We keep getting asked for a small straight fitting that joins soft tube to the threaded ports on analysers, pumps and pneumatic manifolds. The ports are already out there: 1/4-28 UNF to ASME B1.1, class 2B, with at least 6.35 mm of full thread and a 90 degree countersink whose rim is anywhere from 6.86 to 7.37 mm across. Don't count on the port's floor, its depth varies. The tube is polyurethane, 1.59 mm bore by 3.18 mm outside, each give or take 0.08. It carries air, water, buffers or 70% ethanol.

It has to hold 5 bar from 5 to 60 °C and pass 100 ml of water a minute for no more than 0.1 bar. The tube should go on by hand with 25 N at most, with no clamp, and then stand a 15 N straight pull. People also catch the tube sideways, up to 20 N, and that mustn't break the fitting or start a leak. Whoever fits it needs to see that the tube is fully home. Customers tighten with a 5/16 inch or 8 mm open spanner, and covers, which have a hole for the tube, leave us 11 mm above the port's face.

We'll make 500,000 a year. We're an injection moulding shop, and nobody here will be assembling or trimming these by hand. The toolroom will build a tool that opens in two halves, with moving cores along one line only.

---

**Two seals and a sideways pull**

The fitting has two seals to make, one at the port and one in the tube. Pressure is a mild load: 5 bar is 0.5 MPa, and on the largest countersink rim it pushes the fitting out with 0.5 × π/4 × 7.37² = 21 N. The hard load is the 20 N sideways pull, because whatever goes inside a 1.59 mm tube is thin. The 11 mm of headroom limits how much length I can spend on holding the tube. The program lists a little more than the brief asks, 5.5 bar, 0 to 70 °C and a 24 N tug; the loads worked here are the brief's.

**Sealing at the port's mouth**

A straight thread doesn't seal. An O-ring would, but it is a second piece that somebody has to put on. Sealing on the floor is out because its depth varies. That leaves the countersink, which every port has.

I run the rear chamfer of the hexagon down to the thread as a 120 degree cone. Against a 90 degree countersink it touches first on the rim, in a narrow line that a modest torque can squeeze. A matching 90 degree cone would spread the same force over a wide face. My cone runs from 6.35 to 7.85 mm diameter, so it catches both the 6.86 and the 7.37 mm rim, with 0.24 mm a side to spare at the larger.

The thread ends 4.6 mm behind the hexagon. Once the cone lands, about 3.4 mm of thread bears, or 3.7 turns, and the end is at most 4.5 mm into a port with 6.35 mm of thread. The spanner then adds roughly 20 degrees. At 300 N mm and a torque factor of 0.25, the preload is 300 / (0.25 × 6.35) = 190 N. The neck at the thread's root, about 5.2 mm outside and 3.1 mm inside, has 14 mm² and sees 14 MPa.

**Holding the tube without a clamp**

One barb or two? A second barb as long as the first adds 2.4 mm, and the fitting would stand 12.1 mm out of the port. So there is one barb, and it has to grip hard. Its crest is 2.4 mm, which stretches the bore by half. The stem behind it is 1.9 mm, leaving a sharp shoulder 0.25 mm high. A milder crest of 1.3 times the bore, 2.07 mm, would leave less than 0.1 mm to bite with. The cone starts from a rounded tip with an end face of about 1.3 mm, so it finds the bore easily.

The stem can't be much slimmer. I allow 10 N on the barb's tip alone. Where the plain stem ends, 3.8 mm back, that is 38 N mm on a section modulus of 0.63 mm³, or 60 MPa. PEEK yields at about 95, and at about 80 when it is at 60 °C. A 1.6 mm stem with the same passage would see 110 MPa. From there to the hexagon the stem flares to 2.2 mm; left straight, it would reach 78 MPa where its root fillet begins.

The passage is 0.9 mm at the tip. At 100 ml a minute the water runs at 2.6 m/s, and about 1.7 velocity heads make 0.06 bar. A 0.7 mm hole would need about 0.16 bar.

**A guard that can still be moulded**

With the full 20 N on its tip, a bare stem carries 76 N mm. That leaves it bent, since its surface yields from about 60, and at 60 °C it folds at about 79. So the tube needs something else to lean on. I put a ring around the barb, 6.35 mm outside and 2.4 mm long, carried by two legs from the hexagon. The barb's tip is level with its mouth, so the guard adds no length.

A closed sleeve would be stiffer, but it would hide the tube's end, and no steel could reach behind the barb. The two windows between the legs solve both. They are 4.3 mm wide, slightly more than the ring's 4.1 mm bore, so the mould halves form the whole space between the legs, with the stem and the back of the barb. The fitter looks through them to see the tube against the hexagon.

The ring must not pinch the tube. Keeping the wall's area constant, a nominal tube over the crest measures √(3.18² − 1.59² + 2.4²) = 3.65 mm, which leaves 0.22 mm a side. Pushing shortens and swells it further; I estimate 4.04 mm for the thickest tube, which is too close to 4.1 mm to call clear.

**One shot of PEEK**

Half a million a year with no hand work means one injection moulded piece. I choose black PEEK. It stands water, buffers and ethanol, stays strong when wet and creeps little. Nylon, PA6, is strong enough when dry, but it takes up water and softens to about 40 MPa. The stem's surface would then yield at 6 to 7 N, and after a long soak at 70 °C I estimate that only 35 N of preload would be left, where the sideways pull needs 131 N. In polypropylene, at about 30 MPa, the stem would fold under 10 N. The price of PEEK is a much dearer material, 0.47 g of it in each fitting, and a hotter tool, at about 180 °C.

The halves part through the axis and two corners of the hexagon. Everything that needs side access opens the same way: the windows and six pockets, three on each side. Left solid, the hexagon would be 3 mm thick from bore to corner and would sink and cool slowly. The pockets leave ribs of 1.0 to 1.2 mm, a 1.6 mm web on the parting plane and a hub wall of about 1.4 mm. A 3.2 mm bore thins the threaded end to match. Pocket walls have 2 degrees of draft; the legs and the back of the ring have 1.

Three tools move along the axis. A front core forms the barb's cone and the inside of the ring, so no seam crosses the cone. One pin from the threaded end forms the whole passage, widening all the way from 0.9 to 3.2 mm; its thin end is steadied in the front core. A sleeve forms the thread and seat and unscrews while the halves grip the hexagon. Its edge mark must lie outside the 7.37 mm rim. The thread is laid out as a plain 6.35 mm cylinder, and the sleeve's steel is cut to class 2A.

The gate goes on the 1.05 mm land beside a middle pocket, clear of both seals, and tears off as the tool opens. The hexagon is 7.85 mm across flats, so the scar must stay under 0.08 mm or a 5/16 inch spanner can bind.

Nothing is bought in or assembled. The customer screws the fitting in first and pushes the tube on second, since there is no swivel and turning it later would twist the tube.

**Check against the brief**

- Port and spanners: met. The cone covers both rims, and 7.85 mm suits both spanners if the gate scar is held.
- Height: met, 9.7 mm above the port's face at the smallest rim.
- Flow: met by calculation, 0.06 bar against 0.1.
- Tube visible when home: met, through either window.
- Push-on, 25 N: to be tested. I estimate up to 18 N with the thickest tube, where clearance in the ring is only about 0.03 mm a side. If the moulding tolerance uses that up, the ring's bore must grow.
- Straight pull, 15 N: probably missed with the loosest tube, to be tested. I expect about 19 N with a nominal tube. The stem's 2.1 mm² sees only 9 MPa at that pull. The loosest tube, 1.67 by 3.10 mm, has a tenth less wall and stretches 44% instead of 51%, which in proportion leaves just under 15 N, and less when hot. So the barb needs more grip, probably a larger crest in a wider ring.
- 5 bar, 5 to 60 °C: to be tested. The walls are hardly loaded, but even PEEK creeps a little. I take its stiffness as 3.8 GPa when fresh and 2.8 GPa after a long soak at 70 °C, which leaves 190 × 2.8 / 3.8 = 140 N of preload, against 21 N of thrust and a 15 N pull on the tube. The fitting should be retightened after its first hot run, which the buyer has still to be asked about.
- Sideways, 20 N: to be tested, both freshly tightened and after a long hot soak, and the weakest point. The stem's surface starts to yield at about 16 N, or 13 N at 60 °C, against the 10 N I allow on the barb. If the ring takes up its share too late, a hard tug may still leave the barb bent. If the ring took all 20 N, each leg would see about 39 MPa (10 N × 1.35 mm on 0.39 mm³, plus 4 MPa along it), which is about half of what PEEK yields at when it is at 60 °C. The pull also puts 194 N mm on the seat. Fresh preload, less 18 N of thrust, holds the rim closed to about (190 − 18) × 3.43 / 2 = 295 N mm. With 140 N left it holds (140 − 18) × 3.43 / 2 = 209 N mm, only 8% more than the pull puts on it; nylon, with 35 N left, would hold about 30 N mm and probably weep. The narrow line on the rim may creep more than I reckon with. So after a hot soak the fitting must hold 5 bar under the 20 N pull without a leak; the rim starts to lift once the preload is down to 194 × 2 / 3.43 + 18 = 131 N. Hand tightening scatters by more than that 8%, so a torque above 300 N mm has to be worked out first. So has the barb's real share of the pull; if it exceeds 13 N, the stem must be thicker, as the tube leaves no room for a closer ring.
- 500,000 a year with no hand work: the layout needs no hand work, one piece from a two-half tool with all cores on one axis. The number isn't shown yet. It means a piece every 63 s round the clock, so cycle time and cavities have to be settled.

design.py (build123d, millimetres) builds the pieces and their assembly, and ends with product, the parts list, where each made piece names the folder of its shop programs. Its other words: order: each copy with the way it comes from, and how far; stands: false if it is held, hung or bolted down; mounted: what a wall, door or bench holds; part_of: the larger machine; yearly: how many are made in a year; spec: the ratings, loads, sizes and flows of such a product.

FILE: design.py
from math import cos, radians, tan

from build123d import *


INCH = 25.4
DRAFT = 1
ROOT_R = 0.25
EDGE_R = 0.2

# Shroud: a ring on two legs
SHROUD_D = INCH / 4
SHROUD_BORE = 4.1  # at the crest, clear of the thickest tube as it swells under the push
SHROUD_L = 5.1
RING_L = 2.4
WINDOW_W = 4.3

# Barb for soft tube, 1/16 x 1/8 inch
TIP_D = 1.6
BARB_D = 2.4  # a single barb with no clamp stretches the tube's bore by half
STEM_D = 1.9
FLARE_D = 2.2
FLARE_L = 1.3

# Hexagon for a 5/16 inch spanner, cored out from both sides
HEX_AF = 7.85  # 5/16 inch less the spanner's clearance
HEX_L = 4.3
HEX_CHAMFER = 30
HUB_D = 5.8
POCKET_L = 2.2
POCKET_W = 3.05
POCKET_DRAFT = 2
RIB_T = 1.0
WEB_T = 1.6

# Thread 1/4-28 UNF (ASME B1.1), for a port with a countersink of 6.86 to 7.37
THREAD_D = INCH / 4  # plain here and in the mould; the steel is cut to class 2A, crests 6.16 to 6.32
PITCH = INCH / 28
THREAD_L = 4.6
THREAD_CHAMFER = 0.6

# Passage
THROAT_D = 0.9  # at the barb's tip
PIN_DRAFT = 0.5
PORT_BORE_D = 3.2  # evens out the wall under thread and hexagon
FLOOR_T = 0.8  # wall that carries the stem
FUNNEL_L = 0.6  # cone between the two bores
FUNNEL_R = 0.5

# Places along the axis, from the shroud's mouth
HEX_R = HEX_AF / 2 / cos(radians(30))
HEX_MID = SHROUD_L + HEX_L / 2
HEX_END = SHROUD_L + HEX_L
LAND_MID = HEX_END - (HEX_L - POCKET_L) / 4
SEAT_END = HEX_END + (HEX_AF - THREAD_D) / 2 * tan(radians(HEX_CHAMFER))
LENGTH = HEX_END + THREAD_L


def lean(length, angle):
    return length * tan(radians(angle))


def pockets():
    """The room of the three pockets on one side of the hexagon, all open the way of the window."""
    flat, floor = HEX_AF / 2, WEB_T / 2
    slope = lean(flat - floor, POCKET_DRAFT)
    inner, outer = POCKET_W / 2, POCKET_W / 2 + RIB_T
    near, far = HEX_MID - POCKET_L / 2, HEX_MID + POCKET_L / 2
    with BuildPart() as room:
        # Seen along the axis: what the web, the two ribs and the hub leave free
        with BuildSketch(Plane.XY.offset(SHROUD_L)) as section:
            Polygon((0, floor), (inner - slope, floor), (inner, flat), (0, flat), align=None)
            Polygon((outer + slope, floor), (HEX_R, floor), (HEX_R, flat), (outer, flat), align=None)
            mirror(about=Plane.YZ)
            Circle(HUB_D / 2, mode=Mode.SUBTRACT)
            fillet(section.vertices().filter_by(lambda corner: Vector(corner).length < flat), ROOT_R)
        extrude(amount=HEX_L)
        # Drafted end walls
        with BuildSketch(Plane.YZ):
            Polygon((floor, near + slope), (flat, near), (flat, far), (floor, far - slope), align=None)
        extrude(amount=HEX_R, both=True, mode=Mode.INTERSECT)
    return room.part


def windows():
    """The room of the two opposite windows, drafted along the legs and the back of the ring."""
    side, slope = WINDOW_W / 2, lean(SHROUD_D, DRAFT)
    with BuildPart() as room:
        with BuildSketch():
            Polygon((-side, 0), (side, 0), (side + slope, SHROUD_D), (-side - slope, SHROUD_D), align=None)
            mirror(about=Plane.XZ)
        extrude(amount=SHROUD_L)
        with BuildSketch(Plane.YZ):
            Polygon((-SHROUD_D, RING_L - slope), (0, RING_L), (SHROUD_D, RING_L - slope),
                    (SHROUD_D, SHROUD_L), (-SHROUD_D, SHROUD_L), align=None)
        extrude(amount=SHROUD_D, both=True, mode=Mode.INTERSECT)
    return room.part


def shrouded_cone():
    """The barb's cone, its tip level with the sleeve that guards it; the windows leave shoulder, ring and legs."""
    bore = SHROUD_BORE / 2
    with BuildPart() as nose:
        with BuildSketch(Plane.XZ) as section:
            Polygon((bore + lean(RING_L, DRAFT), 0), (SHROUD_D / 2, 0), (SHROUD_D / 2, SHROUD_L),
                    (bore - lean(SHROUD_L - RING_L, DRAFT), SHROUD_L), align=None)
            Polygon((0, 0), (TIP_D / 2, 0), (BARB_D / 2, RING_L), (0, RING_L), align=None)
            fillet(section.vertices().group_by(Axis.Y)[0].sort_by(Axis.X)[1:], EDGE_R)
        revolve(axis=Axis.Z)
        add(windows(), mode=Mode.SUBTRACT)
    return nose.part


def make_fitting():
    with BuildPart() as fitting:
        # Chamfered hexagon and thread
        # The rear chamfer runs on to the thread as the 120 degree cone that seals on the countersink
        with BuildSketch(Plane.XZ):
            Polygon((0, SHROUD_L), (HEX_AF / 2, SHROUD_L),
                    (HEX_AF / 2 + lean(HEX_L / 2, 90 - HEX_CHAMFER), HEX_MID), (THREAD_D / 2, SEAT_END),
                    (THREAD_D / 2, LENGTH - THREAD_CHAMFER), (THREAD_D / 2 - THREAD_CHAMFER, LENGTH),
                    (0, LENGTH), align=None)
        revolve(axis=Axis.Z)
        with BuildSketch(Plane.XY.offset(SHROUD_L)):
            RegularPolygon(HEX_R, 6)
        extrude(amount=HEX_L + THREAD_L, mode=Mode.INTERSECT)
        with PolarLocations(0, 2):
            add(pockets(), mode=Mode.SUBTRACT)

        # Flared stem, barb and shroud; stem and legs blend into the hexagon
        with BuildSketch(Plane.XZ):
            Polygon((0, RING_L / 2), (STEM_D / 2, RING_L / 2), (STEM_D / 2, SHROUD_L - FLARE_L),
                    (FLARE_D / 2, SHROUD_L), (0, SHROUD_L), align=None)
        revolve(axis=Axis.Z)
        add(shrouded_cone())
        tube_stop = fitting.faces().filter_by(Plane.XY).sort_by(SortBy.AREA)[-1]
        fillet(tube_stop.inner_wires().edges(), ROOT_R)

        # Passage, drafted one way from the barb's tip to the port
        with BuildSketch(Plane.XZ) as passage:
            floor = SHROUD_L + FLOOR_T
            funnel = floor + FUNNEL_L
            Polygon((0, 0), (THROAT_D / 2, 0), (THROAT_D / 2 + lean(floor, PIN_DRAFT), floor),
                    (PORT_BORE_D / 2 - lean(LENGTH - funnel, DRAFT), funnel),
                    (PORT_BORE_D / 2, LENGTH), (0, LENGTH), align=None)
            fillet(passage.vertices().filter_by_position(Axis.Y, SHROUD_L, HEX_END), FUNNEL_R)
        revolve(axis=Axis.Z, mode=Mode.SUBTRACT)
    return fitting.part


if __name__ == "__main__":
    assembly = Compound(children=[
        Location((0, 0, HEX_R), (0, 90, 0)) * make_fitting(),  # Fitting-1
    ])

THREAD = {"male": True, "d": THREAD_D, "pitch": PITCH, "from": [0, 0, LENGTH], "to": [0, 0, SEAT_END]}
WORKING_BAR = 5.5
WORKING_C = [0, 70]
TUBE = "hose 1.59 x 3.18 polyurethane"
PORT = "tapped hole, thread 1/4-28 UNF, countersunk"
BARB_TIP = [0, 0, HEX_R]
CREST = [RING_L, 0, HEX_R]
ON_FLAT = [LAND_MID, -HEX_AF / 2, HEX_R]
ENGAGED_L = 3.4  # thread that bears below the port's countersink
SEATED = round(360 * ENGAGED_L / PITCH, -1)  # degrees until the cone lands
TIGHT = SEATED + 20  # 300 N mm give about 190 N, under which seat, neck and flanks give 0.05
PULL_OFF = 19  # N
TUG = 24  # N
SIDE_ON_BARB = 10  # N that the barb bears alone, until the tube lies against the ring
IN_PORT = ["thread friction", "seat cone on the port's countersink"]

product = {
    "name": "Straight tube fitting, 1/4-28 UNF to shrouded 1/16 inch hose barb",
    "yearly": 500000,
    "pieces": {"Fitting": {"folder": "fitting", "finish": "black plastic", "threads": [THREAD],
                           "material": "PEEK"}},
    "order": [{"put": ["Fitting-1"]}],
    "stands": False,
    "mounted": ["Fitting-1"],  # the user's port holds only its thread and seat cone
    "part_of": "fluid manifold",  # sold alone, for any manifold, valve or pump with this port
    "spec": {
        "size": [LENGTH, HEX_AF, 2 * HEX_R],
        "grams": 0.47,
        "mates": [["Fitting-1", "1/4-28 UNF"]],  # seals at the port's countersunk mouth, not on a flat floor
        "wetted": ["Fitting-1"],
        "meets": ["water", "ethanol"],
        "range_c": WORKING_C,
        "celsius": WORKING_C,
        "bar": WORKING_BAR,
        "loads": [{"in": "Fitting-1", "bar": WORKING_BAR},
                  # A tug on the tube: along the barb, and sideways on its tip and then on the ring
                  {"on": "Fitting-1", "newtons": TUG, "way": [-1, 0, 0], "at": CREST},
                  {"on": "Fitting-1", "newtons": SIDE_ON_BARB, "way": [0, 0, -1], "at": BARB_TIP},
                  {"on": "Fitting-1", "newtons": TUG, "way": [0, 0, -1], "at": [0, 0, HEX_R - SHROUD_BORE / 2]}],
        "flows": [{"of": "water", "bar": WORKING_BAR, "bore": 0.9,
                   "in": [LENGTH - THREAD_CHAMFER, 0, HEX_R], "out": BARB_TIP}],
        "acts": [  # "fitting nut" is the fitting's own hexagon: there is no separate nut
            {"act": "fitting nut: screw in with a spanner", "mate": PORT, "from": 0, "to": TIGHT,
             "grip": "Fitting-1", "at": ON_FLAT, "by": IN_PORT,
             "curve": [[0, 5], [SEATED, 15], [TIGHT, 300]], "source": "usual torques, angles worked"},
            {"act": "hose on barb", "mate": TUBE, "from": 0, "to": SHROUD_L,
             "hold": "Fitting-1", "at": CREST, "by": ["stretch and friction of the hose on the barb"],
             "curve": [[0, 0], [RING_L, 9], [SHROUD_L - FLARE_L, 12], [SHROUD_L, 17]],
             "source": "worked for a hose of 80 Shore A and a friction of 0.5"},
            {"act": "hose off barb", "mate": TUBE, "from": SHROUD_L, "to": 0,
             "hold": "Fitting-1", "at": CREST, "by": ["bite of the crest in the hose"],
             "curve": [[SHROUD_L, PULL_OFF], [RING_L, 4], [0, 0]],
             "source": "peak interpolated from another maker's tests, the rest worked"},
            {"act": "fitting nut: unscrew with a spanner", "mate": PORT, "from": TIGHT, "to": 0,
             "grip": "Fitting-1", "at": ON_FLAT, "by": IN_PORT,
             "curve": [[TIGHT, 180], [SEATED, 15], [0, 5]], "source": "usual torques, angles worked"},
        ],
    },
}
